**Background**
Office buildings receive meals and parcels at a canteen or lobby, and people lose time carrying them upstairs. We want an indoor delivery robot with a lockable cabinet that drives itself to each desk. Kitchen staff load it, and each recipient identifies themselves at the robot and takes out only their own order. We plan 300 a year. It is a middle-priced working machine, so cost matters, but not above reliability.

**Goals**
- Carry up to four separate orders of 10 kg each, 40 kg in all, in at least 65 litres.
- Let staff join compartments for larger orders by hand, without tools.
- Keep all compartments between 250 and 1,000 mm above the floor.
- Drive at 1.2 m/s and work a ten-hour shift on one charge, moving for a third of it.
- Open and shut its compartments by itself.
- Hold a spilled bowl of soup, 0.75 litre, inside the compartment.

**Constraints**
- At most 700 mm long, 550 mm wide and 1,200 mm high; at most 65 kg empty.
- Turn round on the spot in a corridor 900 mm wide.
- Cross door sills 20 mm high, empty or loaded.
- Climb, stop and stand on 10 degree ramps, wherever the load lies in the cabinet.
- Stop from full speed on the level within 1 m if power fails, and stay put. Staff must then still be able to push it away and to open it with a key.
- Neither tip nor nod when pushed with 50 N at its top, empty.
- Detect obstacles on the floor from 350 mm ahead.
- Closing doors press with no more than 10 N at their free edge, and reverse if a finger is caught at the hinge side.
- Compartments stay locked without power.
- Dry indoor floors; surfaces are wiped daily.

## Design

## What ramps and sills ask

I expect 55 kg empty, so 95 kg loaded. A 10 degree ramp pulls back with 95 × 9.81 × sin 10° = 162 N. On 165 mm tyres that is 6.7 N m a wheel, about 7.6 with rolling resistance. At 1.2 m/s the wheels turn at 139 rpm.

The sill is the harder case: every wheel must follow the floor, or the driven ones lose their grip.

## Choices that set the layout

| Question | Taken | Alternative | Why it loses |
|---|---|---|---|
| Driven wheels | At mid length: the bumper's corners sweep a 706 mm circle | 200 mm nearer one end | The far corners sweep 1,066 mm; the corridor has 900 |
| Undercarriage | A rocker each side joins driven wheel and front caster | Six wheels on a rigid frame | Front casters on a 20 mm sill lift the tyres 20 × 221/392 = 11 mm |
| Motor | Gearless motor in each hub | Inline gearmotors inboard | The rockers stand 216 mm apart and the battery takes 140 |
| Doors | Four, half the cabinet's width | One per tier | It swings out some 395 mm and bares the neighbour's order |
| Covers | Mostly sheet, bent or vacuum formed | All injection moulded | Large mould tools spread over only 300 sets a year |

## Rockers that share the weight

Each rocker turns on a 12 mm pin, 90 mm ahead of the axle. Taking the casters at their swivels and the load at mid length, the tyres carry 106/286 = 37 % of the weight. Holding on the ramp then needs a friction of about 0.48.

With trailing casters, a front caster on a 20 mm sill tilts the rocker 6.7 degrees and the body 1.9, so 4.8 between them. With both rocker wheels up, it is 3.7 the other way. Rubber buffers stop the rocker at 8 and 6 degrees.

The price is that the body can nod about the pins. A damped 60 N gas strut under each rocker's tail, 145 mm behind the pin, resists this with 2 × 60 × 0.145 = 17 N m. On the level the struts stand on their own stops, 1.5 mm below the tails, and take no weight off the tyres.

## Inside the wheel

The hub motor gives 6 N m continuously and 18 at peak, so a loaded ramp is work for minutes only. A spring-applied brake of 12 N m sits on each wheel. The pair gives 24 N m against 13.4 on the ramp.

The axle is fixed and hollow: the 7.5 mm motor cable leaves through a 9 mm bore. With 300 N on one tyre, 52 mm outside the rocker, the flatted section sees about 50 MPa. Even tripled by the notch where the flats end, that is little for 42CrMo4, which yields above 700 when quenched and tempered. The brake's plate is screwed to the rocker by two ears, so braking torque bypasses the axle's flats. A latching handle behind a cover in the rear skirt lifts both brakes by cable, so a dead robot can be pushed. The cover's four screws have knurled heads and turn by hand, since staff beside a dead robot carry no tools.

## Doors that give way

A worm gearmotor turns a 20-tooth pinion against an 80-tooth sector on the door, which opens 100 degrees in about 2.2 s. A tolerance ring in the pinion slips at 0.15 N m, so the door never gets more than 0.6 N m: 3 N at the free edge, 197 mm from the hinge. Near the hinge the lever is short, and on a lever of 10 mm the same torque makes 60 N. A safety edge behind each jamb therefore sends the door back. It is 682 mm long and dead for up to 12 mm at either end, so it runs on behind sill and shoulder; one that ended with the side panel would leave the upper doors' top 44 mm unguarded, and with its dead end up to 56. Only the side panel carries it, so the shoulder still comes off.

Spring-closed bolts, 7 mm square, lock without power. A key under the right hatch draws all four. Each door then opens by an ABS grip bonded to its outside, 168 mm from the hinge, where 0.6 / 0.168 = 3.6 N makes the ring slip; the 3 mm gap between the doors gives fingers no hold. Motors and locks stand on the frame, so no cable crosses a door hinge.

## Bays and spills

Two tiers, each split by a plate that slides out by hand, give four bays of about 174 × 262 × 415 mm, some 75 litres together. Each bay has a lift-out tray, 50 mm high. Standing on a 10 degree ramp it keeps 0.86 litre, where a 20 mm rim would keep only some 0.1. The price is room: the trays take nearly 3 of the 75 litres, and for a parcel wider than its foot the tray is lifted out. The plate beside it must slide out first, since its rear flange reaches 6 mm into the tray's way. A tier's shelf carries 200 N: spread over the 366 mm between its flanges, they bend the 3 mm plate with about 15 MPa, and 5052-H32 yields at some 190.

## Eyes and cables at the waist

A laser scanner looks through a 30 mm gap between base and cabinet. Four 14 mm posts and a cable duct cross the gap and shade narrow sectors. Depth cameras look from the brow and, 40 degrees down, from behind the black front.

All five cables between the halves pass the duct and part at one 24-pole plug. Wheel and brake leads have slack for the rockers.

## Materials and processes at 300 a year

| Pieces | Material | Process | What it asks of the shape |
|---|---|---|---|
| Bottom plate, caster plates and arms, door drive plates | S235, 3 to 8 mm | Laser, drilled, zinc plated | Flat outlines |
| Shelves, metal brackets, base and floor plates | 5052-H32, 3 and 4 mm | Laser; brake where bent | Inside radius equal to thickness |
| Rockers, pivot blocks | 6061-T6 | Milled | Profiles cut from one side |
| Hubs, hub covers, columns | 6061-T6 | Turned | Bearing seats in one chucking |
| Uprights, divider tracks | 6063-T6 | Extruded, sawn | Constant section |
| Axles | 42CrMo4 | Turned, milled, ground | Seats ground in one setting |
| Door sectors; pinions | S235; brass | Hobbed | Teeth cut true to the bore |
| Skirts, front shell, doors, hatches | ABS, 3 mm | Cut flat, bent hot where curved | Curved one way only |
| Base cover, pan, shoulders, bay trays | ABS | Vacuum formed | Draft |
| Brow, screen housing | ABS | Injection moulded | Draft, even walls |

Motors, brakes, casters, struts, locks, battery, computers and sensors are bought.

## Building and mending it

The chassis is built on a stand: strap, driver and power board, then struts, rockers and rear casters, closed by the base plate. The wheels enter from below. The cabinet frame is built aside and bolted on through the lower shelf. Cover blocks are screwed to the frame before the covers are bonded to them, so the frame is the jig.

For service:
- The battery is unplugged through the opening in the rear skirt, and drops out on its tray after four screws.
- A wheel drops out with its brake once its leads and release cable are undone and its clamp and two ear screws are off.
- The scanner leaves forward with the front skirt removed.
- With the deck and the shoulder above it removed, a hinge rod is drawn upward and frees both doors on its side.

## Check against the brief

| Target | Verdict |
|---|---|
| Four orders, joined by hand, 65 litres | Met: about 73 litres with the trays in |
| Only one's own order | Each bay has its own door and lock; how recipients identify themselves isn't in the model and must be worked out |
| Height of compartments | Met: 302 to 869 mm, within 250 to 1,000 |
| 40 kg | To be tested; shelves sized for 20 kg a tier |
| 1.2 m/s | Not shown: the drive is specified for just the 139 rpm needed; the motor's loaded speed on a nearly flat pack must be settled with its maker |
| Opens and shuts by itself | Met: 100 degrees in about 2.2 s |
| Ten hours | To be tested: 67 W × 10 h = 670 of 756 Wh |
| Spill of 0.75 litre | Met standing: on a 10 degree ramp a tray keeps a wedge 48 mm deep, 272 long and on average 132 wide, so ½ × 48 × 272 × 132 = 0.86 litre. Not shown when starting uphill or braking downhill there: beyond some 0.25 m/s² the soup can top the rim, so a higher one must be worked out and tried |
| Size | Met: 614 × 467 × 1,075 mm, of 700 × 550 × 1,200 |
| 65 kg empty | To be weighed: 55 estimated |
| Turning in 900 mm | Met: 706 |
| 20 mm sill | **Missed.** The rockers have the travel, the tyres lack the grip; about 10 mm is expected |
| 10 degree ramp, any load position | **Missed in part.** Going down, a 40 kg load more than about 80 mm ahead of the axle makes stopping unsure; with the load right at the back, the tyres need a friction of about 0.76 |
| Stop in 1 m | To be tested: about 0.5 m |
| Pushed or opened without power | To be tested: the brake handle is reached without tools, and an unlocked door should open with about 4 N at its grip |
| 50 N push at the top | To be tested: some 70 N forward estimated; the struts act only after 1.5 mm of travel |
| Floor seen from 350 mm | To be tested: 270 expected |
| Door edge under 10 N | Met: 3 N |
| Reversal at the hinge | To be tested: the edge senses from 262 to 920 mm, and the doors reach from 279 to 918. The doors' rounded corners must be tested too, since the jamb there draws back up to 17 mm from the edge |
| Locked without power | Met for shut doors; a door that stands open when power fails can't latch, since the square bolt is already out. Staff must draw it with the key, push the door shut and let it spring back; whether that will do is still to be asked of the buyer |
| Price | Not costed; due before release, for 300 a year |

Weaker struts would help at the sill, but would let a front-loaded robot nod on a ramp; I keep the ramp safer. Meeting both needs another arrangement of wheels, pivots and struts, which grips at the sill and stops and stands on the ramp wherever the load lies. That must be worked out, empty and full, then tested. Electronics are not sealed, so daily cleaning means wiping, not spraying.

Not yet in the model that follows: the new undercarriage, the higher tray rim and the way recipients identify themselves, which hold up its release.

design.py (build123d, millimetres) builds the pieces and their assembly, and ends with product, the parts list, where each made piece names the folder of its shop programs. Its other words: bodies: what moves as one, the first standing still; joins: how the copies of a body hold; joints: a tree, each at 0 in the pose drawn; stops: copies that meet at the end of a range; couples: gears, screws, belts and cables; followers: pushed along until they touch; rolls: how it runs on the floor; cables: drawn only; order: each copy with the way it comes from, and how far; show: about six seconds of the product at work; along: threaded on before the wire is fixed; carries: the load of its use; yearly: how many are made in a year; spec: the ratings, loads, sizes and flows of such a product; drives: what moves each axis; tools: tool points with their payload. Part 1 of 4:

FILE: design.py
"""Indoor delivery robot with a four-door cabinet. The black end (-x) leads; the screen and the doors are at +x."""

import math
from functools import cache

from build123d import *


SIDES = (-1, 1)
FOUR = [(a, b) for a in SIDES for b in SIDES]
CLEAR = {3: 3.4, 4: 4.5, 5: 5.5, 6: 6.6}
PITCH = {3: 0.5, 4: 0.7, 5: 0.8, 6: 1}
SUNK_HEAD, SUNK_HOLE = {3: 6.72, 4: 8.96}, {3: 3.4, 4: 4.3}  # ISO 10642
CLINCH, CLINCH_BODY = {4: 5.4, 5: 6.4}, {4: 7.9, 5: 8.7}  # hole and body of self-clinching nuts
CLINCH_POST = 7.1  # a self-clinching M4 standoff and its hole
BOTTOM = (Align.CENTER, Align.CENTER, Align.MIN)
TOP = (Align.CENTER, Align.CENTER, Align.MAX)

# Skin of the base
SKIN, SEAM, DRAFT = 3, 1.5, 3
BASE_L, BASE_W, BASE_R = 584, 466, 82
CORNER_X, BASE_CORNER_Y = BASE_L / 2 - BASE_R, BASE_W / 2 - BASE_R
APRON_FOOT, APRON_L, SKIRT_FOOT, SKIRT_TOP = 29, 240, 51, 174
COVER_FOOT, COVER_TOP, COVER_R = 175, 208, 28
COVER_SCREWS = [(a * 230, b * 172) for a, b in FOUR]
BUMPER_FOOT, BUMPER_W = 33, 20
BUMPER_PROUD = 15  # it meets a wall 9 before the deck and 10 before the screen
SONAR_Z, SONAR_ANGLES, NOSE_SONAR_Y, NOSE_SONAR_Z = 139, (43, 60), 45, 125
SONAR_HOLE, SONAR_D, BEZEL_L = 20, 14, 12

# Skin of the cabinet
CAB_L, CAB_W, CAB_R = 564, 440, 72
END_IN, SIDE_IN = CAB_L / 2 - SKIN, CAB_W / 2 - SKIN
PAN_FOOT, PAN_R = 238, 9
PANEL_FOOT, PANEL_TOP, PILLAR_TOP, SEAM_R = 248, 875, 920, 30
SHOULDER_TOP, SHOULDER_R, SPINE_W = 988, 54, 268
HATCH_X, HATCH_L, HATCH_R, HATCH_BELOW, HATCH_BEYOND, HATCH_GAP, HATCH_TILT = -115, 186, 23, 2, 13, 1, 45
FASCIA_FOOT, FASCIA_TOP, FASCIA_T, FASCIA_R = 290, 944, 5, 45
LIGHT_Z, LIGHT_L, LIGHT_W = 525, 330, 10
DECK_TOP, DECK_T, DECK_NOSE, DECK_TAIL, DECK_R, BROW_BACK = 1002, 5, -298, 150, 30, -215
DECK_ROUND, NECK_X, NECK_W = 3, 112, 180
MIC_X, MIC_PITCH, MIC_HOLE = -192, 40, 2.5
RAIL_T, RAIL_FOOT, RAIL_TIP = 6, 962, 176
SCREEN_EDGE, SCREEN_TILT, SCREEN_L, SCREEN_W, SCREEN_R = (297, 957), 30, 235, 267, 14
SCREEN_RIM, SCREEN_DEPTH, SCREEN_BACK, SCREEN_BACK_W = 7, 34, (58, 185), 243
SCREEN_FILLET = 2  # inside, where the housing's back meets its walls; outside it is one wall more
POD_AT, POD_R, POD_DRAFT, LENS_RISE = (-218, 0, -25), 12, 10, 15  # the forward camera looks this far above level, over the deck
SCREEN_VENT, SCREEN_VENT_AT = (36, 7), (-224, 50)  # an oval beside the pod
STRIP_FOOT, STRIP_TOP = 574, 602
SILL_TOP, EAR_X, EAR_TOP, EAR_R = 276, 184, 298, 14
DOOR_GAP, DOOR_FOOT, DOOR_TOP, DOOR_FOOT_R = 3, 279, 918, 17
JAMB_GAP = 4.5  # wider than the doors' other gaps, so that a heel swings 1.8 clear of the side panel
JAMB_X = CORNER_X - JAMB_GAP / 2
EDGE_FOOT, EDGE_TOP, EDGE_W, EDGE_H = 250, 932, 12, 6  # a safety edge behind each jamb; its dead ends lie beyond the doors, behind sill and shoulder
HEADER_TOP = 951
WINDOW_Z, WINDOW_W, WINDOW_H = 780, 160, 70
STOP_BUTTON = (60, 908)  # on the far shoulder
PANEL_THREAD, PANEL_HOLE = 16, 16.2  # M16 x 1 panel fittings

# In the rear skirt: a cover over the fuses and plugs, with the charging bars on it, and the main switch in a well
ACCESS_Z, ACCESS_COVER, ACCESS_OPENING, ACCESS_FRAME_T = 111, (184, 82), (144, 70), 10
ACCESS_SCREWS = [(a * 82, b * 29) for a, b in FOUR]
CONTACT_Z, CONTACT_L, CONTACT_W, CONTACT_PITCH = (100, 124), 80, 10, 50
SWITCH_Y, SWITCH_WELL, SWITCH_RIM = 118, (32, 26), 6

# Behind that cover: a handle that lifts both brakes without power
RELEASE, RELEASE_L, RELEASE_PULL, RELEASE_ROD, RELEASE_BRACKET = (250, -40, 134), 28, 8, 8, (36, 40)
RELEASE_SCREWS = [(RELEASE[0] - 24, RELEASE[1] + s * 11) for s in SIDES]

# Chassis
PLATE_INSET, BOTTOM_T, PLATE_T, CASTER_T = 4, 3, 4, 5
EDGE_BREAK = 0.3  # on both faces of the bottom plate, by which the robot is lifted; it is cut in the program and not drawn
BOTTOM_TOP, CASTER_H, BASE_TOP = 51, 125, 175
BOTTOM_Z, BASE_Z, CASTER_TOP = BOTTOM_TOP - BOTTOM_T, BASE_TOP - PLATE_T, CASTER_H + CASTER_T
CASTER_X, CASTER_Y, CASTER_D, CASTER_TRAIL, CASTER_PITCH, CASTER_PAD = 196, 142, 100, 25, 56, 72
CASTER_WELL, WELL_STRETCH = 158, 16  # the front casters rock to and fro in theirs
CASTERS = [(a * CASTER_X, b * CASTER_Y) for a, b in FOUR]
FRONT_POST, REAR_POST, COLUMN_X, COLUMN_Y, MID_COLUMN, POST_D, COLUMN_TAP = (-102, 165), (150, 156), 264, 76, (104, 105), 14, 20
POSTS = [(x, b * y) for x, y in (FRONT_POST, REAR_POST) for b in SIDES]
FRONT_COLUMNS = POSTS[:2] + [(-COLUMN_X, b * COLUMN_Y) for b in SIDES]
REAR_COLUMNS = [(x, b * y) for b in SIDES for x, y in (MID_COLUMN, (COLUMN_X, COLUMN_Y))]  # these stand on feet; those under the rear posts on the caster plates alone
BATTERY, BATTERY_STEP, TRAY_T, STRAP_T, STRAP_W, STRAP_Y, PAD_T, PAD_SQUEEZE = (190, 140, 100), (50, 35), 1.5, 2, 64, 86, 4, 1.2
STRAP_SCREWS, TRAY_SCREWS = [[(a * x, b * STRAP_Y) for a, b in FOUR] for x in (22, 48)]
TRAY_Z, BATTERY_TOP = BOTTOM_Z - TRAY_T, BOTTOM_Z + BATTERY[2]  # the pack comes out downward on its tray, and the servo driver through the same opening
SCANNER_X, SCANNER_D, SCANNER_H, SCANNER_PITCH, SCANNER_LEAD = -215, 66, 59, 36, (-164, 0)
CARRIER, CARRIER_AT, CARRIER_OPENING, KEY_HOLE = (102, 130), (-200, 0), (100, 70), 10  # with the front skirt off, the scanner drops on its carrier and leaves between the columns
CARRIER_HOLES = [(a * 40, b * 55) for a, b in FOUR]
SONAR_BOX, SONAR_BOX_Z = (16, 60, 32), 146
DUCT, DUCT_D, DUCT_SPIGOT, DUCT_BORE = (105, 193), 28, 25, 20
TRUNK_Z, TRUNK_TURN, TRUNK_D, TRUNK_REACH, TRUNK_HALF, TRUNK_THREAD = 148, -73, 22, 58, 28, (18, 8)  # the trunk's plug passes the duct's hole when the cabinet is lifted off
DRIVER, DRIVER_AT, DRIVER_HOLES = (110, 96, 33), (-184, 0), [(a * 62, b * 35) for a, b in FOUR]
POWER_BOARD, POWER_BOARD_AT, DOOR_BOARD, BOARD_T, BOARD_INSET, BOARD_LIFT = (90, 120), (205, 0), (100, 130), 1.6, 5, 8
GLOW_X, BUMPER_LEAD = 112, (262, 25)
GLOW_LEAD, GLOW_LEAD_Z = (GLOW_X, 84), BOTTOM_Z - 4.5
BOTTOM_LEADS = [(s * x, s * y) for x, y in (BUMPER_LEAD, GLOW_LEAD) for s in SIDES]
BOTTOM_GROMMET, SCANNER_GROMMET, SCREEN_GROMMET = 14, 20, 18  # panel holes
POWER_PLUGS = {"battery": (-33, 0), "gauge": (-21, 33), "drive": (-33, -38), "logic": (-3, 39), "trunk": (-6, 51), "charge": (33, -30), "switch": (35, -6), "stop": (11, 51),
               "glow": (35, 30), "left brake": (-30, 50), "right brake": (-30, 42)}
DOOR_PLUGS = {"supply": (-40, 40), "bus": (-40, -40), "buttons": (-40, 18), "light": (-40, -20), "edges": (-40, -4)}
MOTOR_PLUG_X, SENSOR_PLUG_X, PLUG_Y, LOCK_PLUG_X, LOCK_PLUG_Y = 42, 28, (-45, -15, 15, 45), (-27, -16, -5, 6), -48
BLOCK, BLOCK_T, INSERT_D, INSERT_L = 20, 14, 5, 8
PILOT_IN, PILOT_PLAY = 1, 0.2  # round blocks that enter recesses in a side panel
LOW_END_BLOCKS = [(a * (BASE_L / 2 - SKIN - BLOCK / 2), b * 45) for a, b in FOUR]
LOW_BLOCKS = [(a * 106, b * (BASE_W / 2 - SKIN - BLOCK / 2)) for a, b in FOUR]
LUG_REACH = 34  # the skirts' upper screws stand over the caster wells, and are reached from below
END_LUGS, SIDE_LUGS = [(a * (BASE_L / 2 - SKIN - LUG_REACH), b * 122) for a, b in FOUR], [(a * 170, b * (BASE_W / 2 - SKIN - LUG_REACH)) for a, b in FOUR]

# Drive wheels. The hub's own z points outboard from the middle of the tyre.
TYRE_D, TYRE_W, TRACK = 165, 45, 380
AXLE_Z = TYRE_D / 2
HUB_D, HUB_BORE, HUB_FACE, HUB_WEB, HUB_RECESS, HUB_PCD, HUB_SCREWS, HUB_HOLE = 128, 116, -20, 16, 22, 122, 6, 3.2
STATOR_D, STATOR_L, STATOR_SLOTS, STATOR_BORE, MAGNET_POLES, ENCODER_R = 104, 24, 27, 20, 30, 22
INNER_BEARING, OUTER_BEARING, COVER_IN, HUB_COVER_T = (17, 35, 10), (12, 28, 8), -17, 4
BRAKE_D, BRAKE_FACE, BRAKE_L, BRAKE_PCD, BRAKE_PLATE_T, BRAKE_DISC = 100, -28, 19, 84, 5, (80, 5)
BRAKE_BACK = BRAKE_FACE - BRAKE_L
BRAKE_EARS, BRAKE_EAR_R = [(s * 42, 62.5) for s in SIDES], 8  # across and up from the axle, where the brake's plate is screwed to the rocker
LEVER_AT, LEVER_L, LEVER_W, LEVER_T, LEVER_SWING, LEVER_END = (55, 14), 25, 10, 4, 18, 86  # the brake's release lever, from the middle of its back
SQUARE, SQUARE_ROOT, SQUARE_L = 30, -31, 7  # the hub of the brake's disc
AXLE_D, AXLE_COLLAR, AXLE_FLATS, AXLE_BORE, AXLE_NECK, AXLE_END = 16, 22, 14, 9, BRAKE_BACK - BRAKE_PLATE_T, -84

# A rocker on each side joins the drive wheel to the front caster, so the tyres carry 37 % of the weight whatever the load
PIVOT_X, PIVOT_Z, PIVOT_D, PIVOT_PLAY, PIVOT_BUSH, PIVOT_FLANGE = -90, 144, 12, 0.02, (14, 12), (20, 1)
ROCK_UP, ROCK_DOWN = 8, 6  # of its nose: a step of 20 takes 4.8 and 3.7 degrees, the foot of a 10 degree ramp 7.3
ROCKER_W, ROCKER_TOP, ROCKER_NOSE, ROCKER_EYE, CLAMP_GAP, CLAMP_L, CLAMP_T, CLAMP_TAP = 30, 156, -162, 40, 0.5, 44, 10, 12
ROCKER_Y, CLAMP_Z = TRACK / 2 + AXLE_NECK - ROCKER_W / 2, AXLE_Z - AXLE_FLATS / 2 - CLAMP_T  # a wheel comes out downward, with its brake and clamp
ROCKER_FOOT = CLAMP_Z + CLAMP_T + CLAMP_GAP
CLAMP_HOLES = [(a * 14, b * 8) for a, b in FOUR]
ARM_T, ARM_TAIL, ARM_TAP = 8, -110, 14
ARM_HOLES = [(x, b * 7.5) for x in (-152, -120) for b in SIDES]
CHEEK_L, CHEEK_T, CHEEK_BRIDGE, CHEEK_TAP, ROCKER_PLAY = 30, 15, 15, 15, 0.2
CHEEK_IN = ROCKER_W / 2 + PIVOT_FLANGE[1] + ROCKER_PLAY / 2
PIVOTS = [(PIVOT_X, b * ROCKER_Y) for b in SIDES]
CHEEK_HOLES, DOWEL, DOWEL_HOLES = [(0, b * (CHEEK_IN + CHEEK_T / 2)) for b in SIDES], (5, 12), [(9 * b, 11 * b) for b in SIDES]
BUFFER_D, BUFFER_T, BUFFER_STEM = 20, 6, 6

# A damped gas strut stands under each rocker's tail. Together they hold the body against nodding with 17 N m;
STRUT_X, STRUT_L, STRUT_TUBE, STRUT_ROD, STRUT_STROKE, STRUT_STUD, STRUT_PLAY = 55, 85, (15, 55), 6, 25, 5, 1.5
STRUTS = [(STRUT_X, b * ROCKER_Y) for b in SIDES]
TAIL_END, TAIL_FOOT, TAIL_TOP = 66, BOTTOM_TOP + STRUT_L + STRUT_PLAY, 150

# Frame of the cabinet
FLOOR_Z = PAN_FOOT + SKIN
FLOOR_TOP = FLOOR_Z + PLATE_T
UPRIGHT, UPRIGHT_X, UPRIGHT_TOP, UPRIGHT_FOOT_TAP = 20, 150, 926, 15
UPRIGHT_Y = SIDE_IN - BLOCK_T - UPRIGHT / 2
FRAME_Y = UPRIGHT_Y - UPRIGHT / 2
UPRIGHTS = [(a * UPRIGHT_X, b * UPRIGHT_Y) for a, b in FOUR]
SHELF_T, SHELF_FLANGE, FLANGE_HOLE, SHELF_FRONT, SHELF_SIDE_END = 3, 30, 20, -228, 195
LOW_SHELF, MID_SHELF, TOP_SHELF = 297, 602, 891
SHELVES = (LOW_SHELF, MID_SHELF, TOP_SHELF)
TONGUE_X, TONGUE_Y, GUARD_Y, STRIP_BLOCK_Y, STRIP_BLOCK_Z = 252, 158, (50, 152), 95, 584
CLIP_X, CLIP_L, CLIP_W, CLIP_H = 115, 42, 22, 12
PANEL_SCREW_Z, SHOULDER_SCREW_Z = (325, 545, 830), 912
BRACE_Z, BRACE_T = (370, 780), 2
BULKHEAD_T, BULKHEAD_SCREW_Y = 2, 150
BULKHEAD_X = SHELF_FRONT - BULKHEAD_T
BOW_Z, BOW_T, BOW_SCREW_Y = (330, 720, 845), 10, 120
LINER_R, LINER_H, LINER_L, LINER_X = 12, {LOW_SHELF: 273, MID_SHELF: 257}, 424, -15  # in halves, which pass the open doors
BAY_TRAY_X, BAY_TRAY_Y, BAY_TRAY_W, BAY_TRAY_H, BAY_TRAY_T, BAY_TRAY_DRAFT = (-225, 190, 257), 91, (168, 120), 50, 2, 13
TRACK_L, TRACK_W, TRACK_T, TRACK_SCREWS = 420, 36, 2, [(LINER_X + a * 155, b * 12) for a, b in FOUR]
TRACK_DROP = {MID_SHELF: 25, TOP_SHELF: 10}  # the tracks overhead hang on standoffs
DIVIDER_T, DIVIDER_H, DIVIDER_NOSE, DIVIDER_TABS, TAB_H, TAB_L = 5, 270, 25, (60, 225), 24, 12
DIVIDER_END, FLANGE_W = END_IN - SKIN - 1, 26  # either shut door covers 11 of its flange
SPEAKERS, SPEAKER_PITCH = [(-40, -70), (-40, 70)], 62
SPEAKER_SCREWS = [(x + s * SPEAKER_PITCH / 2, y) for x, y in SPEAKERS for s in SIDES]
SERVICE_X, SERVICE_L, SERVICE_TOP, SERVICE_FOOT_Y, BUTTON_Z, RAIL_SCREW_Z = HATCH_X, 120, 988, 106, 942, 976
SERVICE_Y = SPINE_W / 2 - RAIL_T
SERVICE_SCREW_X, BUTTON_X, PORT_X = (SERVICE_X - 46, SERVICE_X + 46), (SERVICE_X - 31, SERVICE_X - 7), SERVICE_X + 17
KEY_X, KEY_L = 2 * SERVICE_X - PORT_X, 30  # under the right hatch a key draws all four door bolts without power
HATCH_RIB_X, HATCH_RIB_T = (HATCH_X - 72, HATCH_X + 35), 12  # 25 N on a hatch's rear end tips its front end out
MAGNET, MAGNET_HOLE, MAGNET_MOUTH = (6, 3), 6.2, 9.2
CAMERA, CAMERA_PITCH, BROW_CAMERA_Z = (25, 90, 25), 45, 972
FLOOR_CAMERA, FLOOR_CAMERA_DIP, CAMERA_FOOT_Z = (-248, 0, 818), 40, 778  # it sees the floor from 270 ahead of the bumper
ANTENNAS = [(-90, 0), (-10, 0), (70, 0)]
NAV_AT, NAV_HOLES = (-135, 0), [(a * 45, b * 62) for a, b in FOUR]
HMI_AT, CONVERTER_AT, UNIT_HOLES, DOOR_BOARD_AT = (-4, -62), (-4, 62), [(-42, 0), (42, 0)], (95, 0)
SCREEN_SCREWS, BRACKET_X, BRACKET_W, BRACKET_SCREWS = [(-112, -65), (-112, 65)], 219, 170, [(240, -70), (240, 70)]

# Doors and their drives. Places are those of the lower door on the -y side.
HINGE, ROD_D, ROD_SEAT, ROD_HOLE, ROD_LEAD, ROD_TAP, ROD_TAB, ROD_TAB_T = (238, -198), 8, 8.1, 8.3, 3, 8, 20, 2
DOOR_SWING, DOOR_LIMIT = 100, 103
DRIVE_LIFT, DRIVE_T, SPACER_D = 29, 3, 12
DRIVE_Z = FLOOR_TOP + DRIVE_LIFT
DRIVE_TOP = DRIVE_Z + DRIVE_T
DOOR_MIRROR = (DRIVE_TOP + TOP_SHELF + DRIVE_LIFT) / 2  # the upper drives mirror the lower ones about this height
MODULE, PINION_TEETH, SECTOR_TEETH, SECTOR_SPAN, BACKLASH, MESH_ANGLE = 1, 20, 80, range(-2, 25), 0.1, 85
CENTRES = MODULE * (PINION_TEETH + SECTOR_TEETH) / 2
PINION = (HINGE[0] + CENTRES * math.cos(math.radians(MESH_ANGLE)), HINGE[1] + CENTRES * math.sin(math.radians(MESH_ANGLE)))
PINION_TURN = MESH_ANGLE - 90 + 180 / PINION_TEETH
PINION_W, PINION_HUB, PINION_HUB_L, MOTOR_SHAFT, MOTOR_FLAT = 8, 14, 6, 6, 2.5
LIMITER = (10, 11, 7)  # a tolerance ring between hub and pinion slips at 0.15 N m: 3 N at a door's edge, 15 at the teeth, and in the hinge gap 29 at 10 mm, 61 at 18
LIMITER_GRIP = 0.04
MOTOR_HOLES = [(x, y) for x in (-24, 9) for y in (-9, 9)]
SECTOR_T, RIB_T, RIB_X, KNUCKLE_R, SECTOR_SCREW_R, SECTOR_SCREW_ANGLES = 6, 10, 261, 24, 18, (15, 85)
BUSH_D, BUSH_FLANGE, END_PLAY = 11, 2, 1.2  # the sizes of door and frame scatter by 0.7, and warm food adds 0.4
DRIVE_SPACERS = [(200, -110), (200, 110), (246, -105), (246, 105)]
DOOR_MAGNET, DOOR_STOP, SILL_BLOCK = (269, -18), (RIB_X - 5, -30), (END_IN - BLOCK / 2, -100)
REED_OFFSET = 6  # the reed lies along y, and the shut door's magnet stands over one of its blades
DOOR_SENSOR = (DOOR_MAGNET[0], DOOR_MAGNET[1] + REED_OFFSET)
STOP_PIN, STOP_PIN_R, STOP_PIN_ANGLE, LUG_R, LUG_BACK = (8, 50), 30, 80, 34, -16  # a lug on the rib meets the pin at DOOR_LIMIT
ROD_BLOCK, ROD_BLOCK_END, ROD_BLOCK_SCREWS, ROD_BLOCK_TAP = (54, 16), 7, (15, 41), 15
LOCK, LOCK_BODY, LOCK_PITCH, BOLT, BOLT_THROW, KEEPER_PITCH = (270, -55), (17, 27, 25), 19, 7, 7.5, 24
LINING_Y, LINING_W, LINING_DEPTH = 81, 126, 17
GRIP, GRIP_Y, GRIP_Z = (14, 60, 12), 30, (426, 761)  # on each door, to open it by hand without power; it stays 13 inside the bumper


def polar(radius, angle, centre=(0, 0)):
    return centre[0] + radius * math.cos(math.radians(angle)), centre[1] + radius * math.sin(math.radians(angle))


def level(z):
    return Plane.XY.offset(z)


def plan(length, width, radius, inset=0):
    with BuildSketch() as s:
        RectangleRounded(length - 2 * inset, width - 2 * inset, radius - inset)
    return s.sketch


def outline(*corners):
    """A polygon of (u, v) or (u, v, corner radius)."""
    with BuildSketch() as s:
        with BuildLine():
            Polyline(*[c[:2] for c in corners], close=True)
        make_face()
        for u, v, radius in (c for c in corners if len(c) == 3):
            fillet(s.vertices().sort_by_distance((u, v, 0))[0], radius)
    return s.sketch if s.sketch.face().normal_at().Z > 0 else Sketch([-s.sketch.face()])


def strip(thickness, radius, *points):
    """The section of a bent sheet whose middle runs through the points."""
    with BuildSketch() as s:
        with BuildLine():
            FilletPolyline(*points, radius=radius + thickness / 2)
        trace(line_width=thickness)
    return s.sketch


def wall(length, width, radius, foot, top, thickness=SKIN):
    with BuildPart() as p:
        with BuildSketch(level(foot)):
            RectangleRounded(length, width, radius)
            RectangleRounded(length - 2 * thickness, width - 2 * thickness, radius - thickness, mode=Mode.SUBTRACT)
        extrude(amount=top - foot)
    return p.part


def turned(*corners):
    """A solid of revolution about z from (radius, z)."""
    with BuildPart() as p:
        revolve(Plane.XZ * outline(*corners), Axis.Z)
    return p.part


def ring(outer, inner, z0, z1, edge=0.0):
    r, i = outer / 2, inner / 2
    if not edge:
        return turned((i, z0), (r, z0), (r, z1), (i, z1))
    return turned((i, z0), (r - edge, z0), (r, z0 + edge), (r, z1 - edge), (r - edge, z1), (i, z1))


def circles(*groups):
    """Hole patterns, each (diameter, places)."""
    with BuildSketch() as s:
        for diameter, places in groups:
            with Locations(*places):
                Circle(diameter / 2)
    return s.sketch


def about(centre, offsets):
    return [(centre[0] + u, centre[1] + v) for u, v in offsets]


def square(pitch):
    return [(a * pitch / 2, b * pitch / 2) for a, b in FOUR]


def both(place):
    return [place, (place[0], -place[1])]


def board_holes(size):
    return [(a * (size[0] / 2 - BOARD_INSET), b * (size[1] / 2 - BOARD_INSET)) for a, b in FOUR]


def facing(point, direction):
    """A place whose z points along the direction."""
    return Location(Plane(point, z_dir=direction))


# ---------------------------------------------------------------- skin of the base

def sonar_places():
    """On the outside of the front skirt, z pointing out: a pair in each corner and two in the nose."""
    places = []
    for side in SIDES:
        for angle in SONAR_ANGLES:
            turn = 180 - side * angle
            places.append(facing((*polar(BASE_R, turn, (-CORNER_X, side * BASE_CORNER_Y)), SONAR_Z), (*polar(1, turn), 0)))
    return places + [facing((-BASE_L / 2, side * NOSE_SONAR_Y, NOSE_SONAR_Z), (-1, 0, 0)) for side in SIDES]


def make_front_skirt():
    with BuildPart() as p:
        add(wall(BASE_L, BASE_W, BASE_R, SKIRT_FOOT, SKIRT_TOP))
        split(bisect_by=Plane.YZ.offset(-CORNER_X - SEAM / 2), keep=Keep.BOTTOM)
        with Locations(*sonar_places()):
            Cylinder(SONAR_HOLE / 2, 4 * SKIN, mode=Mode.SUBTRACT)
    return p.part


def make_rear_skirt():
    with BuildPart() as p:
        add(wall(BASE_L, BASE_W, BASE_R, SKIRT_FOOT, SKIRT_TOP))
        split(bisect_by=Plane.YZ.offset(CORNER_X + SEAM / 2))
        with BuildSketch(Plane.YZ):  # access cover and main switch
            with Locations((0, ACCESS_Z)):
                RectangleRounded(ACCESS_COVER[0] + SEAM, ACCESS_COVER[1] + SEAM, 8 + SEAM / 2)
            with Locations((SWITCH_Y, ACCESS_Z)):
                RectangleRounded(*SWITCH_WELL, 6)
        extrude(amount=BASE_L, mode=Mode.SUBTRACT)
    return p.part


def make_access_frame():  # bonded behind the rear skirt
    left, right, z = -ACCESS_COVER[0] / 2 - 12, SWITCH_Y + SWITCH_WELL[0] / 2 + SWITCH_RIM, ACCESS_COVER[1] / 2 + 4
    with BuildPart() as p:
        with BuildSketch():
            add(outline((left, -z, 6), (right, -z, 6), (right, z, 6), (left, z, 6)))
            RectangleRounded(*ACCESS_OPENING, 10, mode=Mode.SUBTRACT)
            with Locations((SWITCH_Y, 0)):
                RectangleRounded(*SWITCH_WELL, 6, mode=Mode.SUBTRACT)
            add(circles((INSERT_D, ACCESS_SCREWS)), mode=Mode.SUBTRACT)
        extrude(amount=-ACCESS_FRAME_T)
    return p.part


def make_access_cover():
    with BuildPart() as p:
        with BuildSketch():
            RectangleRounded(*ACCESS_COVER, 8)
            with Locations(*[(0, z - ACCESS_Z) for z in CONTACT_Z]):
                SlotOverall(CONTACT_L + 1, CONTACT_W + 1, mode=Mode.SUBTRACT)
            add(circles((CLEAR[4], ACCESS_SCREWS)), mode=Mode.SUBTRACT)
        extrude(amount=SKIN)
    return p.part


def make_switch_plate():  # the floor of the switch's well
    with BuildPart() as p:
        with BuildSketch():
            RectangleRounded(SWITCH_WELL[0] + 2 * SWITCH_RIM, SWITCH_WELL[1] + 2 * SWITCH_RIM, 4)
            Rectangle(19.2, 12.9, mode=Mode.SUBTRACT)  # panel cut-out of a 21 x 15 rocker switch
        extrude(amount=-SKIN)
    return p.part


def make_side_skirt():
    x, apron = CORNER_X - SEAM / 2, APRON_L / 2
    with BuildPart() as p:
        extrude(outline((-apron, APRON_FOOT, 2), (apron, APRON_FOOT, 2), (apron, SKIRT_FOOT), (x, SKIRT_FOOT), (x, SKIRT_TOP),
                        (-x, SKIRT_TOP), (-x, SKIRT_FOOT), (-apron, SKIRT_FOOT)), amount=SKIN)
    return p.part


def cover_body(inset, below=0):
    """The base cover's outside, or with inset its inside; below carries the draft on past the trim line."""
    grow = below * math.tan(math.radians(DRAFT))
    with BuildPart() as p:
        extrude(level(COVER_FOOT - below) * plan(BASE_L, BASE_W, BASE_R, inset - grow), amount=COVER_TOP - COVER_FOOT - inset + below, taper=DRAFT)
        fillet(p.edges().group_by(Axis.Z)[-1], COVER_R - inset)
    return p.part


COVER_HOLES = [(SCANNER_D + 3, [(SCANNER_X, 0)]), (DUCT_D + 2, [DUCT]), (POST_D + 2, POSTS), (CLEAR[5], COVER_SCREWS)]


def make_base_cover():
    with BuildPart() as p:
        add(cover_body(0))
        add(cover_body(SKIN), mode=Mode.SUBTRACT)
        extrude(level(COVER_FOOT) * circles(*COVER_HOLES), amount=COVER_TOP, mode=Mode.SUBTRACT)
    return p.part


def make_sonar_bezel():
    r, bore = SONAR_HOLE / 2 - 0.2, SONAR_D / 2 + 0.05
    with BuildPart() as p:
        revolve(Plane.XZ * outline((bore, -BEZEL_L), (r - 0.5, -BEZEL_L), (r, 0.5 - BEZEL_L), (r, 0), (r - 1, 0), (bore, bore + 1 - r)), Axis.Z)
    return p.part


def make_charging_bar():
    with BuildPart() as p:
        with BuildSketch():
            SlotOverall(CONTACT_L, CONTACT_W)
            with GridLocations(CONTACT_PITCH / 2, 0, 3, 1):  # the middle one takes the lead's terminal
                Circle(3 / 2, mode=Mode.SUBTRACT)
        extrude(amount=2 * SKIN)
    return p.part


def make_contact_carrier():
    with BuildPart() as p:
        with BuildSketch():
            RectangleRounded(CONTACT_L + 20, CONTACT_Z[1] - CONTACT_Z[0] + 26, 5)
            with GridLocations(CONTACT_PITCH, CONTACT_Z[1] - CONTACT_Z[0], 2, 2):
                Circle(CLEAR[3] / 2, mode=Mode.SUBTRACT)
            with GridLocations(0, CONTACT_Z[1] - CONTACT_Z[0], 1, 2):
                SlotOverall(24, 8, mode=Mode.SUBTRACT)
        extrude(amount=SKIN)
    return p.part


def make_panel_block():  # screwed to the frame by its brass insert before its cover is bonded on, so the frame is the jig
    with BuildPart() as p:
        Box(BLOCK, BLOCK, BLOCK_T, align=TOP)
        Hole(INSERT_D / 2)
    return p.part


def make_panel_pilot():  # a block that also sets a side panel's edge to the doors' hinge line
    return ring(BLOCK, INSERT_D, -BLOCK_T - PILOT_IN, 0, 0.5)


def make_skirt_lug():  # screwed under the base plate before its skirt is bonded on; its x points to the skirt
    with BuildPart() as p:
        with Locations((LUG_REACH, 0, 0)):
            Box(LUG_REACH + BLOCK / 2, BLOCK, BLOCK_T, align=(Align.MAX, Align.CENTER, Align.MAX))
        Hole(CLEAR[4] / 2)
    return p.part


# ---------------------------------------------------------------- skin of the cabinet

def pan_body(inset, above=0):
    grow = above * math.tan(math.radians(DRAFT))
    top = PANEL_FOOT - SEAM / 2 + above
    with BuildPart() as p:
        extrude(level(top) * plan(CAB_L, CAB_W, CAB_R, inset - grow), amount=PAN_FOOT + inset - top, taper=DRAFT)
        fillet(p.edges().group_by(Axis.Z)[0], PAN_R - inset)
    return p.part


PAN_HOLES = [(40, SPEAKERS), (DUCT_D + 2, [DUCT]), (POST_D + 2, POSTS), (13, UPRIGHTS + DRIVE_SPACERS + SPEAKER_SCREWS)]


def make_cabinet_pan():
    with BuildPart() as p:
        add(pan_body(0))
        add(pan_body(SKIN), mode=Mode.SUBTRACT)
        extrude(circles(*PAN_HOLES), amount=PANEL_FOOT, mode=Mode.SUBTRACT)
    return p.part


def fascia_outline(gap, top):
    y = SPINE_W / 2 + gap
    return outline((-y, FASCIA_FOOT - gap, FASCIA_R + gap), (y, FASCIA_FOOT - gap, FASCIA_R + gap), (y, top), (-y, top))


def make_front_shell():
    x, top = -CORNER_X - SEAM / 2, PILLAR_TOP - SEAM / 2
    with BuildPart() as p:
        add(wall(CAB_L, CAB_W, CAB_R, PANEL_FOOT, top))
        extrude(Plane.XZ * outline((-CAB_L, 0), (x, 0), (x, top, SEAM_R), (-CAB_L, top)), amount=CAB_W, both=True, mode=Mode.INTERSECT)
        extrude(Plane.YZ * fascia_outline(SEAM / 2, DECK_TOP), amount=-CAB_L, mode=Mode.SUBTRACT)
    return p.part


def pilot_seats():  # a round one below and a slot above
    with BuildSketch() as s:
        with Locations((UPRIGHT_X, PANEL_SCREW_Z[0])):
            Circle((BLOCK + PILOT_PLAY) / 2)
        with Locations((UPRIGHT_X, PANEL_SCREW_Z[-1])):
            SlotCenterToCenter(4, BLOCK + PILOT_PLAY, rotation=90)
    return s.sketch


def make_side_panel():  # its inner face is z = 0
    x, top, ear, ear_top = SEAM / 2 - CORNER_X, PANEL_TOP - SEAM / 2, EAR_X - SEAM, EAR_TOP + SEAM
    with BuildPart() as p:
        extrude(outline((x, PANEL_FOOT), (ear, PANEL_FOOT), (ear, ear_top, EAR_R + SEAM), (JAMB_X, ear_top), (JAMB_X, top), (x, top)), amount=SKIN)
        extrude(pilot_seats(), amount=PILOT_IN, mode=Mode.SUBTRACT)
    return p.part


def make_far_side_panel():
    with BuildPart() as p:
        add(mirror(make_side_panel(), Plane.XY, mode=Mode.PRIVATE))
    return p.part


def make_sill():
    with BuildPart() as p:
        add(wall(CAB_L, CAB_W, CAB_R, PANEL_FOOT, EAR_TOP))
        extrude(Plane.XZ * outline((EAR_X, 0), (CAB_L, 0), (CAB_L, SILL_TOP), (JAMB_X, SILL_TOP, DOOR_FOOT_R + DOOR_GAP), (JAMB_X, EAR_TOP), (EAR_X, EAR_TOP, EAR_R)),
                amount=CAB_W, both=True, mode=Mode.INTERSECT)
    return p.part


def make_mid_strip():
    with BuildPart() as p:
        add(wall(CAB_L, CAB_W, CAB_R, STRIP_FOOT, STRIP_TOP))
        split(bisect_by=Plane.YZ.offset(CORNER_X))
    return p.part


def door(side, foot, top, foot_radius=(), top_radius=()):
    x = JAMB_X + JAMB_GAP
    with BuildPart() as p:
        add(wall(CAB_L, CAB_W, CAB_R, foot, top))
        extrude(Plane.XZ.offset(-side * DOOR_GAP / 2) * outline((x, foot, *foot_radius), (CAB_L, foot), (CAB_L, top), (x, top, *top_radius)),
                amount=CAB_W, dir=(0, side, 0), mode=Mode.INTERSECT)
    return p.part


def make_lower_left_door():
    return door(-1, DOOR_FOOT, STRIP_FOOT - BUSH_FLANGE, foot_radius=[DOOR_FOOT_R])


def make_lower_right_door():
    return door(1, DOOR_FOOT, STRIP_FOOT - BUSH_FLANGE, foot_radius=[DOOR_FOOT_R])


def make_upper_left_door():
    return door(-1, STRIP_TOP + BUSH_FLANGE, DOOR_TOP, top_radius=[SEAM_R])


def make_upper_right_door():
    return door(1, STRIP_TOP + BUSH_FLANGE, DOOR_TOP, top_radius=[SEAM_R])


SHOULDER_Y = SPINE_W / 2 + SEAM / 2
SLOPE = math.tan(math.radians(DRAFT))
ROUND_Y = SHOULDER_R - CAB_W / 2  # the axis of the shoulder's round
ROUND_Z = SHOULDER_TOP + (ROUND_Y + SHOULDER_Y) * SLOPE - SHOULDER_R / math.cos(math.radians(DRAFT))
HATCH_WAY = Vector(0, *polar(1, 90 + HATCH_TILT))
HATCH_PLANE = Plane((HATCH_X, ROUND_Y, ROUND_Z), x_dir=(1, 0, 0), z_dir=HATCH_WAY)
FRONT_NOTCH = [(SEAM / 2 - CORNER_X, PANEL_TOP - 20), (SEAM / 2 - CORNER_X, PILLAR_TOP + SEAM / 2, SEAM_R + SEAM), (-CAB_L / 2 - 20, PILLAR_TOP + SEAM / 2), (-CAB_L / 2 - 20, PANEL_TOP - 20)]
REAR_NOTCH = [(JAMB_X, PANEL_TOP - 20), (CAB_L / 2 + 20, PANEL_TOP - 20), (CAB_L / 2 + 20, DOOR_TOP + DOOR_GAP), (JAMB_X, DOOR_TOP + DOOR_GAP, SEAM_R)]


@cache
def shoulder_body(inset):
    """The left shoulder's outside, or with inset its inside, uncut. Its top falls outward by the draft."""
    roof = Plane((0, -SHOULDER_Y, SHOULDER_TOP), x_dir=(1, 0, 0), z_dir=(0, -SLOPE, 1)).offset(-inset)
    with BuildPart() as p:
        extrude(level(PANEL_TOP - 60) * plan(CAB_L, CAB_W, CAB_R, inset), amount=250)
        split(bisect_by=roof, keep=Keep.BOTTOM)
        fillet(p.faces().sort_by(Axis.Z)[-1].edges(), SHOULDER_R - inset)
    return p.part


def hatch_opening():
    """Its lower part, square to the side, and its upper part, square to the crest of the round."""
    x, z, r = HATCH_L / 2 + HATCH_GAP, ROUND_Z - HATCH_BELOW - HATCH_GAP, HATCH_R + HATCH_GAP
    top = math.sin(math.radians(HATCH_TILT - DRAFT)) * SHOULDER_R + math.cos(math.radians(HATCH_TILT - DRAFT)) * (HATCH_BEYOND + HATCH_GAP)
    return (Plane.XZ.offset(CAB_W / 2) * Pos(HATCH_X, z) * outline((-x, 0, r), (x, 0, r), (x, 40, 6), (-x, 40, 6)),
            HATCH_PLANE.offset(SHOULDER_R) * outline((-x, -20, 6), (x, -20, 6), (x, top, 19), (-x, top, 19)))


@cache
def make_left_shoulder():
    with BuildPart() as p:
        add(shoulder_body(0))
        add(shoulder_body(SKIN), mode=Mode.SUBTRACT)
        split(bisect_by=Plane.XZ.offset(SHOULDER_Y))
        split(bisect_by=level(PANEL_TOP + SEAM / 2))
        for notch in (FRONT_NOTCH, REAR_NOTCH):
            extrude(Plane.XZ * outline(*notch), amount=CAB_W, mode=Mode.SUBTRACT)
        foot, crest = hatch_opening()
        extrude(foot, amount=-25, mode=Mode.SUBTRACT)
        extrude(crest, amount=-35, mode=Mode.SUBTRACT)
    return p.part


def make_right_shoulder():
    with BuildPart() as p:
        add(mirror(make_left_shoulder(), Plane.XZ, mode=Mode.PRIVATE))
        with BuildSketch(Plane.XZ):  # for the stop button
            with Locations(STOP_BUTTON):
                Circle(PANEL_HOLE / 2)
        extrude(amount=-CAB_W, mode=Mode.SUBTRACT)
    return p.part


def shoulder_section(inset, thickness, below, beyond):
    """A band that follows the shoulder's round, drawn about the round's axis, with a straight at each end."""
    r = SHOULDER_R - inset - thickness / 2
    start, end = (-r, 0), polar(r, 90 + DRAFT)
    with BuildSketch() as s:
        with BuildLine():
            Line((-r, -below), start)
            RadiusArc(start, end, r)
            Line(end, polar(beyond, DRAFT, end))
        trace(line_width=thickness)
    return s.sketch


def make_hatch():
    x, r, below, beyond = HATCH_L / 2, HATCH_R, HATCH_BELOW, HATCH_BEYOND
    with BuildPart() as p:
        extrude(Plane.YZ * shoulder_section(0, SKIN, below + 1, beyond + 1), amount=x + 1, both=True)
        extrude(Plane.XZ * outline((-x, -below, r), (x, -below, r), (x, 100), (-x, 100)), amount=100, both=True, mode=Mode.INTERSECT)
        extrude(Plane.XY.rotated((DRAFT, 0, 0)) * outline((-x, -100), (x, -100), (x, beyond, r), (-x, beyond, r)), amount=100, both=True, mode=Mode.INTERSECT)
    return p.part


def make_hatch_rib():  # bridges the opening under the hatch and holds its magnet
    with BuildPart() as p:
        extrude(Plane.YZ * shoulder_section(SKIN, 9, 20, 30), amount=HATCH_RIB_T / 2, both=True)
        with Locations(facing(HATCH_WAY * (SHOULDER_R - SKIN), HATCH_WAY)):
            CounterSinkHole(MAGNET_HOLE / 2, MAGNET_MOUTH / 2, 10, 90)
    return p.part


def make_header():  # closes the rear above the doors and vents the top bay
    foot = DOOR_TOP + DOOR_GAP
    with BuildPart() as p:
        with BuildSketch():
            with Locations((0, (foot + HEADER_TOP) / 2)):
                Rectangle(SPINE_W, HEADER_TOP - foot)
                with GridLocations(8, 0, 9, 1):
                    SlotOverall(16, 4, rotation=90, mode=Mode.SUBTRACT)
        extrude(amount=SKIN)
    return p.part


def make_fascia():
    with BuildPart() as p:
        with BuildSketch():
            add(fascia_outline(0, FASCIA_TOP))
            with Locations((0, LIGHT_Z)):
                SlotOverall(LIGHT_L + 0.4, LIGHT_W + 0.4, rotation=90, mode=Mode.SUBTRACT)
            with Locations((0, WINDOW_Z)):
                RectangleRounded(WINDOW_W + 0.4, WINDOW_H + 0.4, 12.2, mode=Mode.SUBTRACT)
        extrude(amount=FASCIA_T)
    return p.part


def make_camera_window():
    with BuildPart() as p:
        with BuildSketch():
            RectangleRounded(WINDOW_W, WINDOW_H, 12)
        extrude(amount=FASCIA_T)
    return p.part


def make_front_bow():  # bonded across the front shell and the fascia
    with BuildPart() as p:
        with BuildSketch():
            add(plan(CAB_L, CAB_W, CAB_R, SKIN))
            with Locations((BULKHEAD_X, 0)):
                Rectangle(CAB_L, CAB_W, align=(Align.MIN, Align.CENTER), mode=Mode.SUBTRACT)
                RectangleRounded(56, 170, 12, mode=Mode.SUBTRACT)
        extrude(amount=BOW_T / 2, both=True)
        with Locations(*[facing((BULKHEAD_X, s * BOW_SCREW_Y, 0), (1, 0, 0)) for s in SIDES]):
            add(turned((0, 0), (INSERT_D / 2, 0), (INSERT_D / 2, -BLOCK_T), (0, -BLOCK_T - 0.3 * INSERT_D)), mode=Mode.SUBTRACT)
    return p.part


def make_deck():
    y, ear = SPINE_W / 2, SPINE_W / 2 - RAIL_T
    with BuildPart() as p:
        extrude(outline((DECK_NOSE, -y, DECK_R), (RAIL_TIP - 12, -y), (RAIL_TIP - 12, -ear), (DECK_TAIL, -ear, 6), (DECK_TAIL, ear, 6),
                        (RAIL_TIP - 12, ear), (RAIL_TIP - 12, y), (DECK_NOSE, y, DECK_R)), amount=DECK_T)
        fillet([e for e in p.edges().group_by(Axis.Z)[-1] if e.bounding_box().min.X < 0], DECK_ROUND)
        with Locations((MIC_X, 0, DECK_T)), GridLocations(0, MIC_PITCH, 1, 4):
            Hole(MIC_HOLE / 2)
    return p.part


def make_deck_rail():
    top = DECK_TOP - DECK_T
    run = 12 / math.tan(math.radians(SCREEN_TILT))
    with BuildPart() as p:
        with BuildSketch():
            add(outline((BROW_BACK, RAIL_FOOT), (-20, RAIL_FOOT), (20, top - 18), (RAIL_TIP + run, top - 18), (RAIL_TIP + run, top - 12), (RAIL_TIP, top), (BROW_BACK, top)))
            add(circles((CLEAR[4], [(x, RAIL_SCREW_Z) for x in SERVICE_SCREW_X])), mode=Mode.SUBTRACT)
        extrude(amount=RAIL_T)
    return p.part


BROW_FOOT, BROW_TOP, FASCIA_X = FASCIA_TOP + 1, DECK_TOP - DECK_T, -END_IN - FASCIA_T
BROW_LEAN = math.degrees(math.atan2(FASCIA_X - DECK_NOSE - 1, BROW_TOP - BROW_FOOT))
BROW_WAY = Vector(-math.cos(math.radians(BROW_LEAN)), 0, -math.sin(math.radians(BROW_LEAN)))
BROW_FACE = Plane((FASCIA_X - (BROW_CAMERA_Z - BROW_FOOT) * math.tan(math.radians(BROW_LEAN)), 0, BROW_CAMERA_Z), x_dir=(0, 1, 0), z_dir=BROW_WAY)
BROW_DRAFT, BROW_WINDOW = 1, (84, 18)
CAMERA_BACK = BROW_FACE.offset(-SKIN - CAMERA[0] - 0.5)


def brow_body(inset):
    def section(z, x, radius, draft):
        y, back = SPINE_W / 2 - inset - draft, BROW_BACK - inset - draft
        return level(z) * outline((x + inset, -y, radius - inset), (back, -y, 5 - inset), (back, y, 5 - inset), (x + inset, y, radius - inset))

    with BuildPart() as p:
        loft([section(BROW_FOOT, FASCIA_X, 16, BROW_DRAFT), section(BROW_TOP, DECK_NOSE + 1, DECK_R - 1, 0)], ruled=True)
    return p.part


def brow_window(length):
    with BuildPart() as p:
        with BuildSketch(Plane.YZ.offset(FASCIA_X + SKIN)):
            with Locations((0, BROW_CAMERA_Z)):
                SlotOverall(*BROW_WINDOW)
        extrude(amount=-length, taper=-1)
    return p.part


def make_brow():
    with BuildPart() as p:
        add(brow_body(0))
        add(brow_body(SKIN), mode=Mode.SUBTRACT)
        add(brow_window(40), mode=Mode.SUBTRACT)
    return p.part


def make_camera_bracket():  # bonded under the deck
    middle, z = CAMERA_BACK.offset(-SKIN / 2).origin, BROW_TOP - SKIN / 2
    foot, knee = polar(14, BROW_LEAN - 90, (middle.X, middle.Z)), middle.X - (z - middle.Z) * math.tan(math.radians(BROW_LEAN))
    with BuildPart() as p:
        extrude(Plane.XZ * strip(SKIN, SKIN, foot, (knee, z), (knee + 32, z)), amount=32, both=True)
        extrude(CAMERA_BACK * circles((CLEAR[3], [(s * CAMERA_PITCH / 2, 0) for s in SIDES]), (10, [(0, 0)])), amount=-SKIN, mode=Mode.SUBTRACT)
    return p.part


# The screen's own x runs down its slope to the lower edge, where x = 0; its z is 0 at the glass.
SCREEN = Pos(SCREEN_EDGE[0], 0, SCREEN_EDGE[1]) * Rot(0, SCREEN_TILT, 0)
GLASS_INSET, GLASS_T, LEDGE, LENS_D, LENS_HOLE, SCREEN_LEAD = 2, 2, 4.4, 12, 12.2, (-108, 0)
LENS = Plane(POD_AT, x_dir=(0, 1, 0), z_dir=Vector(-1, 0, 0).rotate(Axis.Y, LENS_RISE - SCREEN_TILT))


def screen_rim(z, inset):
    return level(z) * Pos(-SCREEN_L / 2, 0) * plan(SCREEN_L, SCREEN_W, SCREEN_R, inset)


def screen_back(z, inset):
    low, high = SCREEN_BACK
    return level(z) * Pos(-(low + high) / 2, 0) * plan(high - low, SCREEN_BACK_W, 30, inset)


def camera_pod(inset):
    """Round below, and widening toward the housing's back so that it leaves the mould."""
    r, high, lean = POD_R - inset, 24, math.radians(POD_DRAFT)
    tip = r / math.sin(lean)
    half = (tip + high) * math.tan(lean)
    with BuildPart() as p:
        extrude(LENS.offset(-inset) * outline((-half, -high), (half, -high), (0, tip, r)), amount=-40)
        split(bisect_by=level(-SCREEN_RIM - 1), keep=Keep.BOTTOM)
    return p.part


def screen_hollow():
    """The pocket of the cover glass, its ledge, and the room behind."""
    with BuildPart() as p:
        loft([screen_rim(0, GLASS_INSET - 0.4), screen_rim(-GLASS_T, GLASS_INSET - 0.3)])
        loft([screen_rim(-GLASS_T, LEDGE - 0.1), screen_rim(1 - SCREEN_RIM, LEDGE), screen_back(SKIN - SCREEN_DEPTH, 1.5)], ruled=True)
        fillet(p.faces().sort_by(Axis.Z)[0].edges(), SCREEN_FILLET)
        add(camera_pod(SKIN))
    return p.part


def screen_moulding():
    with BuildPart() as p:
        loft([screen_rim(0, 0), screen_rim(-SCREEN_RIM, 0.15), screen_back(-SCREEN_DEPTH, 0)], ruled=True)
        fillet(p.faces().sort_by(Axis.Z)[0].edges(), SCREEN_FILLET + SKIN)
        add(camera_pod(0))
        add(screen_hollow(), mode=Mode.SUBTRACT)
        extrude(level(-SCREEN_DEPTH) * circles((CLEAR[4], SCREEN_SCREWS)), amount=SKIN, mode=Mode.SUBTRACT)
        with BuildSketch(level(-SCREEN_RIM)):
            with Locations(SCREEN_VENT_AT):
                SlotOverall(*SCREEN_VENT, rotation=90)
        extrude(amount=-12, taper=-DRAFT, mode=Mode.SUBTRACT)
    return p.part


def make_screen_housing():
    with BuildPart() as p:
        add(screen_moulding())
        extrude(level(-SCREEN_DEPTH) * circles((SCREEN_GROMMET, [SCREEN_LEAD])), amount=SKIN, mode=Mode.SUBTRACT)
        extrude(LENS * circles((LENS_HOLE, [(0, 0)])), amount=6, both=True, mode=Mode.SUBTRACT)
    return p.part


def neck_section():
    """A wedge on the deck, 1 short of the screen's back."""
    crest = (SCREEN * Pos(-SCREEN_BACK[1], 0, -SCREEN_DEPTH - 1)).position
    high, toe = crest.Z - DECK_TOP, 2
    end = crest.X + (high - toe) / math.tan(math.radians(SCREEN_TILT))
    return outline((0, NECK_X), (high, crest.X), (toe, end), (0, end))


def make_screen_neck():
    with BuildPart() as p:
        extrude(Plane.ZX * neck_section(), amount=NECK_W / 2, both=True)
    return p.part

# ---------------------------------------------------------------- chassis

PIVOT_SCREWS, PIVOT_DOWELS = [[h for pivot in PIVOTS for h in about(pivot, holes)] for holes in (CHEEK_HOLES, DOWEL_HOLES)]
DRIVER_SCREWS, POWER_BOARD_POSTS = about(DRIVER_AT, DRIVER_HOLES), about(POWER_BOARD_AT, board_holes(POWER_BOARD))
DOWEL_HOLE, CARRIER_SCREWS, SCANNER_SCREWS = DOWEL[0] + 0.1, about(CARRIER_AT, CARRIER_HOLES), about((SCANNER_X, 0), square(SCANNER_PITCH))
BASE_NUTS = END_LUGS + SIDE_LUGS + CARRIER_SCREWS + RELEASE_SCREWS


def buffer_reach(angle):
    """From the pivot to the middle of the buffer whose rim the rocker's back meets at this angle."""
    a = math.radians(angle)
    return (BASE_Z - BUFFER_T - PIVOT_Z - (ROCKER_TOP - PIVOT_Z) / math.cos(a)) / math.tan(a) - BUFFER_D / 2


BUFFERS = [(x + reach, y) for x, y in PIVOTS for reach in (-buffer_reach(ROCK_UP), buffer_reach(ROCK_DOWN))]


def make_bottom_plate():
    tyre, clamp = (TYRE_D + 15) / 2, CLAMP_L / 2 + 14
    with BuildPart() as p:
        with BuildSketch():
            add(plan(BASE_L, BASE_W, BASE_R, PLATE_INSET))
            for fore, aft, inner in ((tyre + 2, tyre, TRACK / 2 - 30), (BRAKE_D / 2 + 10, tyre, ROCKER_Y + ROCKER_W / 2 - 4), (clamp, clamp, ROCKER_Y - ROCKER_W / 2 - 6)):
                with Locations(*both(((aft - fore) / 2, BASE_W / 2))):
                    RectangleRounded(fore + aft, BASE_W - 2 * inner, 6, mode=Mode.SUBTRACT)
            with Locations(*CASTERS[:2]):
                SlotCenterToCenter(WELL_STRETCH, CASTER_WELL, mode=Mode.SUBTRACT)
            RectangleRounded(BATTERY[0] + 9, BATTERY[1] + 4, 4, mode=Mode.SUBTRACT)
            add(circles((CASTER_WELL, CASTERS[2:]), (CLEAR[6], FRONT_COLUMNS + REAR_COLUMNS + PIVOT_SCREWS), (DOWEL_HOLE, PIVOT_DOWELS), (CLEAR[4], LOW_END_BLOCKS + LOW_BLOCKS + DRIVER_SCREWS),
                        (3, STRAP_SCREWS + POWER_BOARD_POSTS), (5, STRUTS), (CLINCH[5], TRAY_SCREWS), (BOTTOM_GROMMET, BOTTOM_LEADS), (KEY_HOLE, CARRIER_SCREWS)), mode=Mode.SUBTRACT)
        extrude(amount=BOTTOM_T)
    return p.part


def make_caster_plate():  # about the right rear caster; turned over for the left
    post, inner, outer = columns = [(x - CASTER_X, y - CASTER_Y) for x, y in (POSTS[3], *REAR_COLUMNS[2:])]
    pad, rim = CASTER_PAD / 2, 10
    with BuildPart() as p:
        with BuildSketch():
            add(outline((inner[0] - rim, inner[1] - rim, rim), (pad - rim, inner[1] - rim, 20), (outer[0] - rim, outer[1] - rim, rim), (outer[0] + rim, outer[1] - rim, rim),
                        (outer[0] + rim, outer[1] + rim, rim), (pad, 0, 20), (pad, pad, 8), (post[0], pad, rim), (inner[0] - rim, inner[1] + rim, rim)))
            add(circles((CLEAR[6], columns), (5, square(CASTER_PITCH))), mode=Mode.SUBTRACT)
        extrude(amount=CASTER_T / 2, both=True)
    return p.part


def make_base_plate():
    with BuildPart() as p:
        with BuildSketch():
            add(plan(BASE_L, BASE_W, BASE_R, PLATE_INSET))
            with Locations(*both((0, TRACK / 2))):
                RectangleRounded(110, TYRE_W + 9, 8, mode=Mode.SUBTRACT)
            RectangleRounded(190, 150, 30, mode=Mode.SUBTRACT)
            with Locations(CARRIER_AT):
                RectangleRounded(*CARRIER_OPENING, 12, mode=Mode.SUBTRACT)
            add(circles((CLEAR[6], FRONT_COLUMNS + REAR_COLUMNS + POSTS[2:] + PIVOT_SCREWS), (BUFFER_STEM, BUFFERS), (CLINCH[4], BASE_NUTS), (4, COVER_SCREWS), (DUCT_SPIGOT, [DUCT])), mode=Mode.SUBTRACT)
        extrude(amount=PLATE_T)
    return p.part


def make_scanner_carrier():
    with BuildPart() as p:
        with BuildSketch():
            with Locations(CARRIER_AT):
                RectangleRounded(*CARRIER, 8)
            add(circles((CLEAR[4], CARRIER_SCREWS), (CLEAR[3], SCANNER_SCREWS), (SCANNER_GROMMET, [SCANNER_LEAD])), mode=Mode.SUBTRACT)
        extrude(amount=PLATE_T)
    return p.part


def make_release_bracket():  # hangs under the base plate
    (x, y, z), (length, width), t = RELEASE, RELEASE_BRACKET, SHELF_T
    with BuildPart() as p:
        extrude(Plane.XZ.offset(-y) * strip(t, t, (x - length, BASE_Z - t / 2), (x - t / 2, BASE_Z - t / 2), (x - t / 2, z - 15)), amount=width / 2, both=True)
        extrude(level(BASE_Z) * circles((CLEAR[4], RELEASE_SCREWS)), amount=-t, mode=Mode.SUBTRACT)
        extrude(Plane.YZ.offset(x) * circles((PANEL_HOLE, [(y, z)])), amount=-t, mode=Mode.SUBTRACT)
    return p.part


def tapped_hole(d, depth):
    """Down from z = 0: the thread, and the tap drill's hole under it."""
    r, core, floor = d / 2, (d - PITCH[d]) / 2, depth + 4.5 * PITCH[d]
    return turned((0, 0), (r, 0), (r, -depth), (core, -depth), (core, 0.6 * core - floor), (0, -floor))


def tapped_post(length):
    """Faced to length, M6 in both ends."""
    with BuildPart() as p:
        Cylinder(POST_D / 2, length, align=BOTTOM)
        chamfer(p.edges().filter_by(GeomType.CIRCLE), 0.5)
        for end in (Plane.XY.offset(length), -Plane.XY):
            add(end * tapped_hole(6, COLUMN_TAP), mode=Mode.SUBTRACT)
    return p.part


def make_front_column():
    return tapped_post(BASE_Z - BOTTOM_TOP)


def make_rear_column():
    return tapped_post(BASE_Z - CASTER_TOP)


def make_column_foot():
    return ring(POST_D, CLEAR[6], 0, CASTER_H - BOTTOM_TOP, 0.5)


def make_gap_post():
    return ring(POST_D, CLEAR[6], 0, FLOOR_Z - BASE_TOP, 0.5)


def make_cable_duct():
    r, spigot, bore, length = DUCT_D / 2, DUCT_SPIGOT / 2 - 0.25, DUCT_BORE / 2, FLOOR_Z - BASE_TOP - 0.4
    return turned((bore, -5), (spigot - 0.5, -5), (spigot, -4.5), (spigot, 0), (r, 0), (r, length), (spigot, length), (spigot, length + 4.5),
                  (spigot - 0.5, length + 5), (bore, length + 5))


def make_battery_tray():
    x, t = BATTERY[0] / 2 + 2.5, TRAY_T
    with BuildPart() as p:
        extrude(Plane.XZ * strip(t, t, (-x, 22), (-x, t / 2), (x, t / 2), (x, 22)), amount=BATTERY[1] / 2 - 5, both=True)
        Box(2 * x - 3 * t, 2 * STRAP_Y + 14, t, align=BOTTOM)
        extrude(circles((CLEAR[5], STRAP_SCREWS + TRAY_SCREWS)), amount=t, mode=Mode.SUBTRACT)
    return p.part


def make_battery_strap():
    t, y, toe = STRAP_T, BATTERY[1] / 2 + 2, STRAP_Y + 9
    top = BATTERY_TOP - BOTTOM_TOP + PAD_T - PAD_SQUEEZE + t / 2
    with BuildPart() as p:
        extrude(Plane.YZ * strip(t, t, (-toe, t / 2), (-y, t / 2), (-y, top), (y, top), (y, t / 2), (toe, t / 2)), amount=STRAP_W / 2, both=True)
        extrude(circles((CLEAR[3], STRAP_SCREWS)), amount=t, mode=Mode.SUBTRACT)
    return p.part


def board(size):
    with BuildPart() as p:
        with BuildSketch():
            RectangleRounded(*size, 3)
            add(circles((3.2, board_holes(size))), mode=Mode.SUBTRACT)
        extrude(amount=BOARD_T)
    return p.part


def make_power_board():
    return board(POWER_BOARD)


def make_door_board():
    return board(DOOR_BOARD)


# ---------------------------------------------------------------- drive wheels and rockers

HUB_HOLES = [polar(HUB_PCD / 2, 360 * k / HUB_SCREWS) for k in range(HUB_SCREWS)]
BRAKE_HOLES = [polar(BRAKE_PCD / 2, 45 + 90 * k) for k in range(4)]
EAR_SCREWS = about((0, AXLE_Z), BRAKE_EARS)
STATOR_SEAT, LEAD_SLOT_Z, LEAD_SLOT, HUB_PLAY = -3, -10, (12, 8), 0.2
SEAT_GRIP, JOURNAL_PLAY, STATOR_GRIP = 0.02, 0.01, 0.04  # ISO 286: bearing seats P7, journals g6, the stator's seat s5
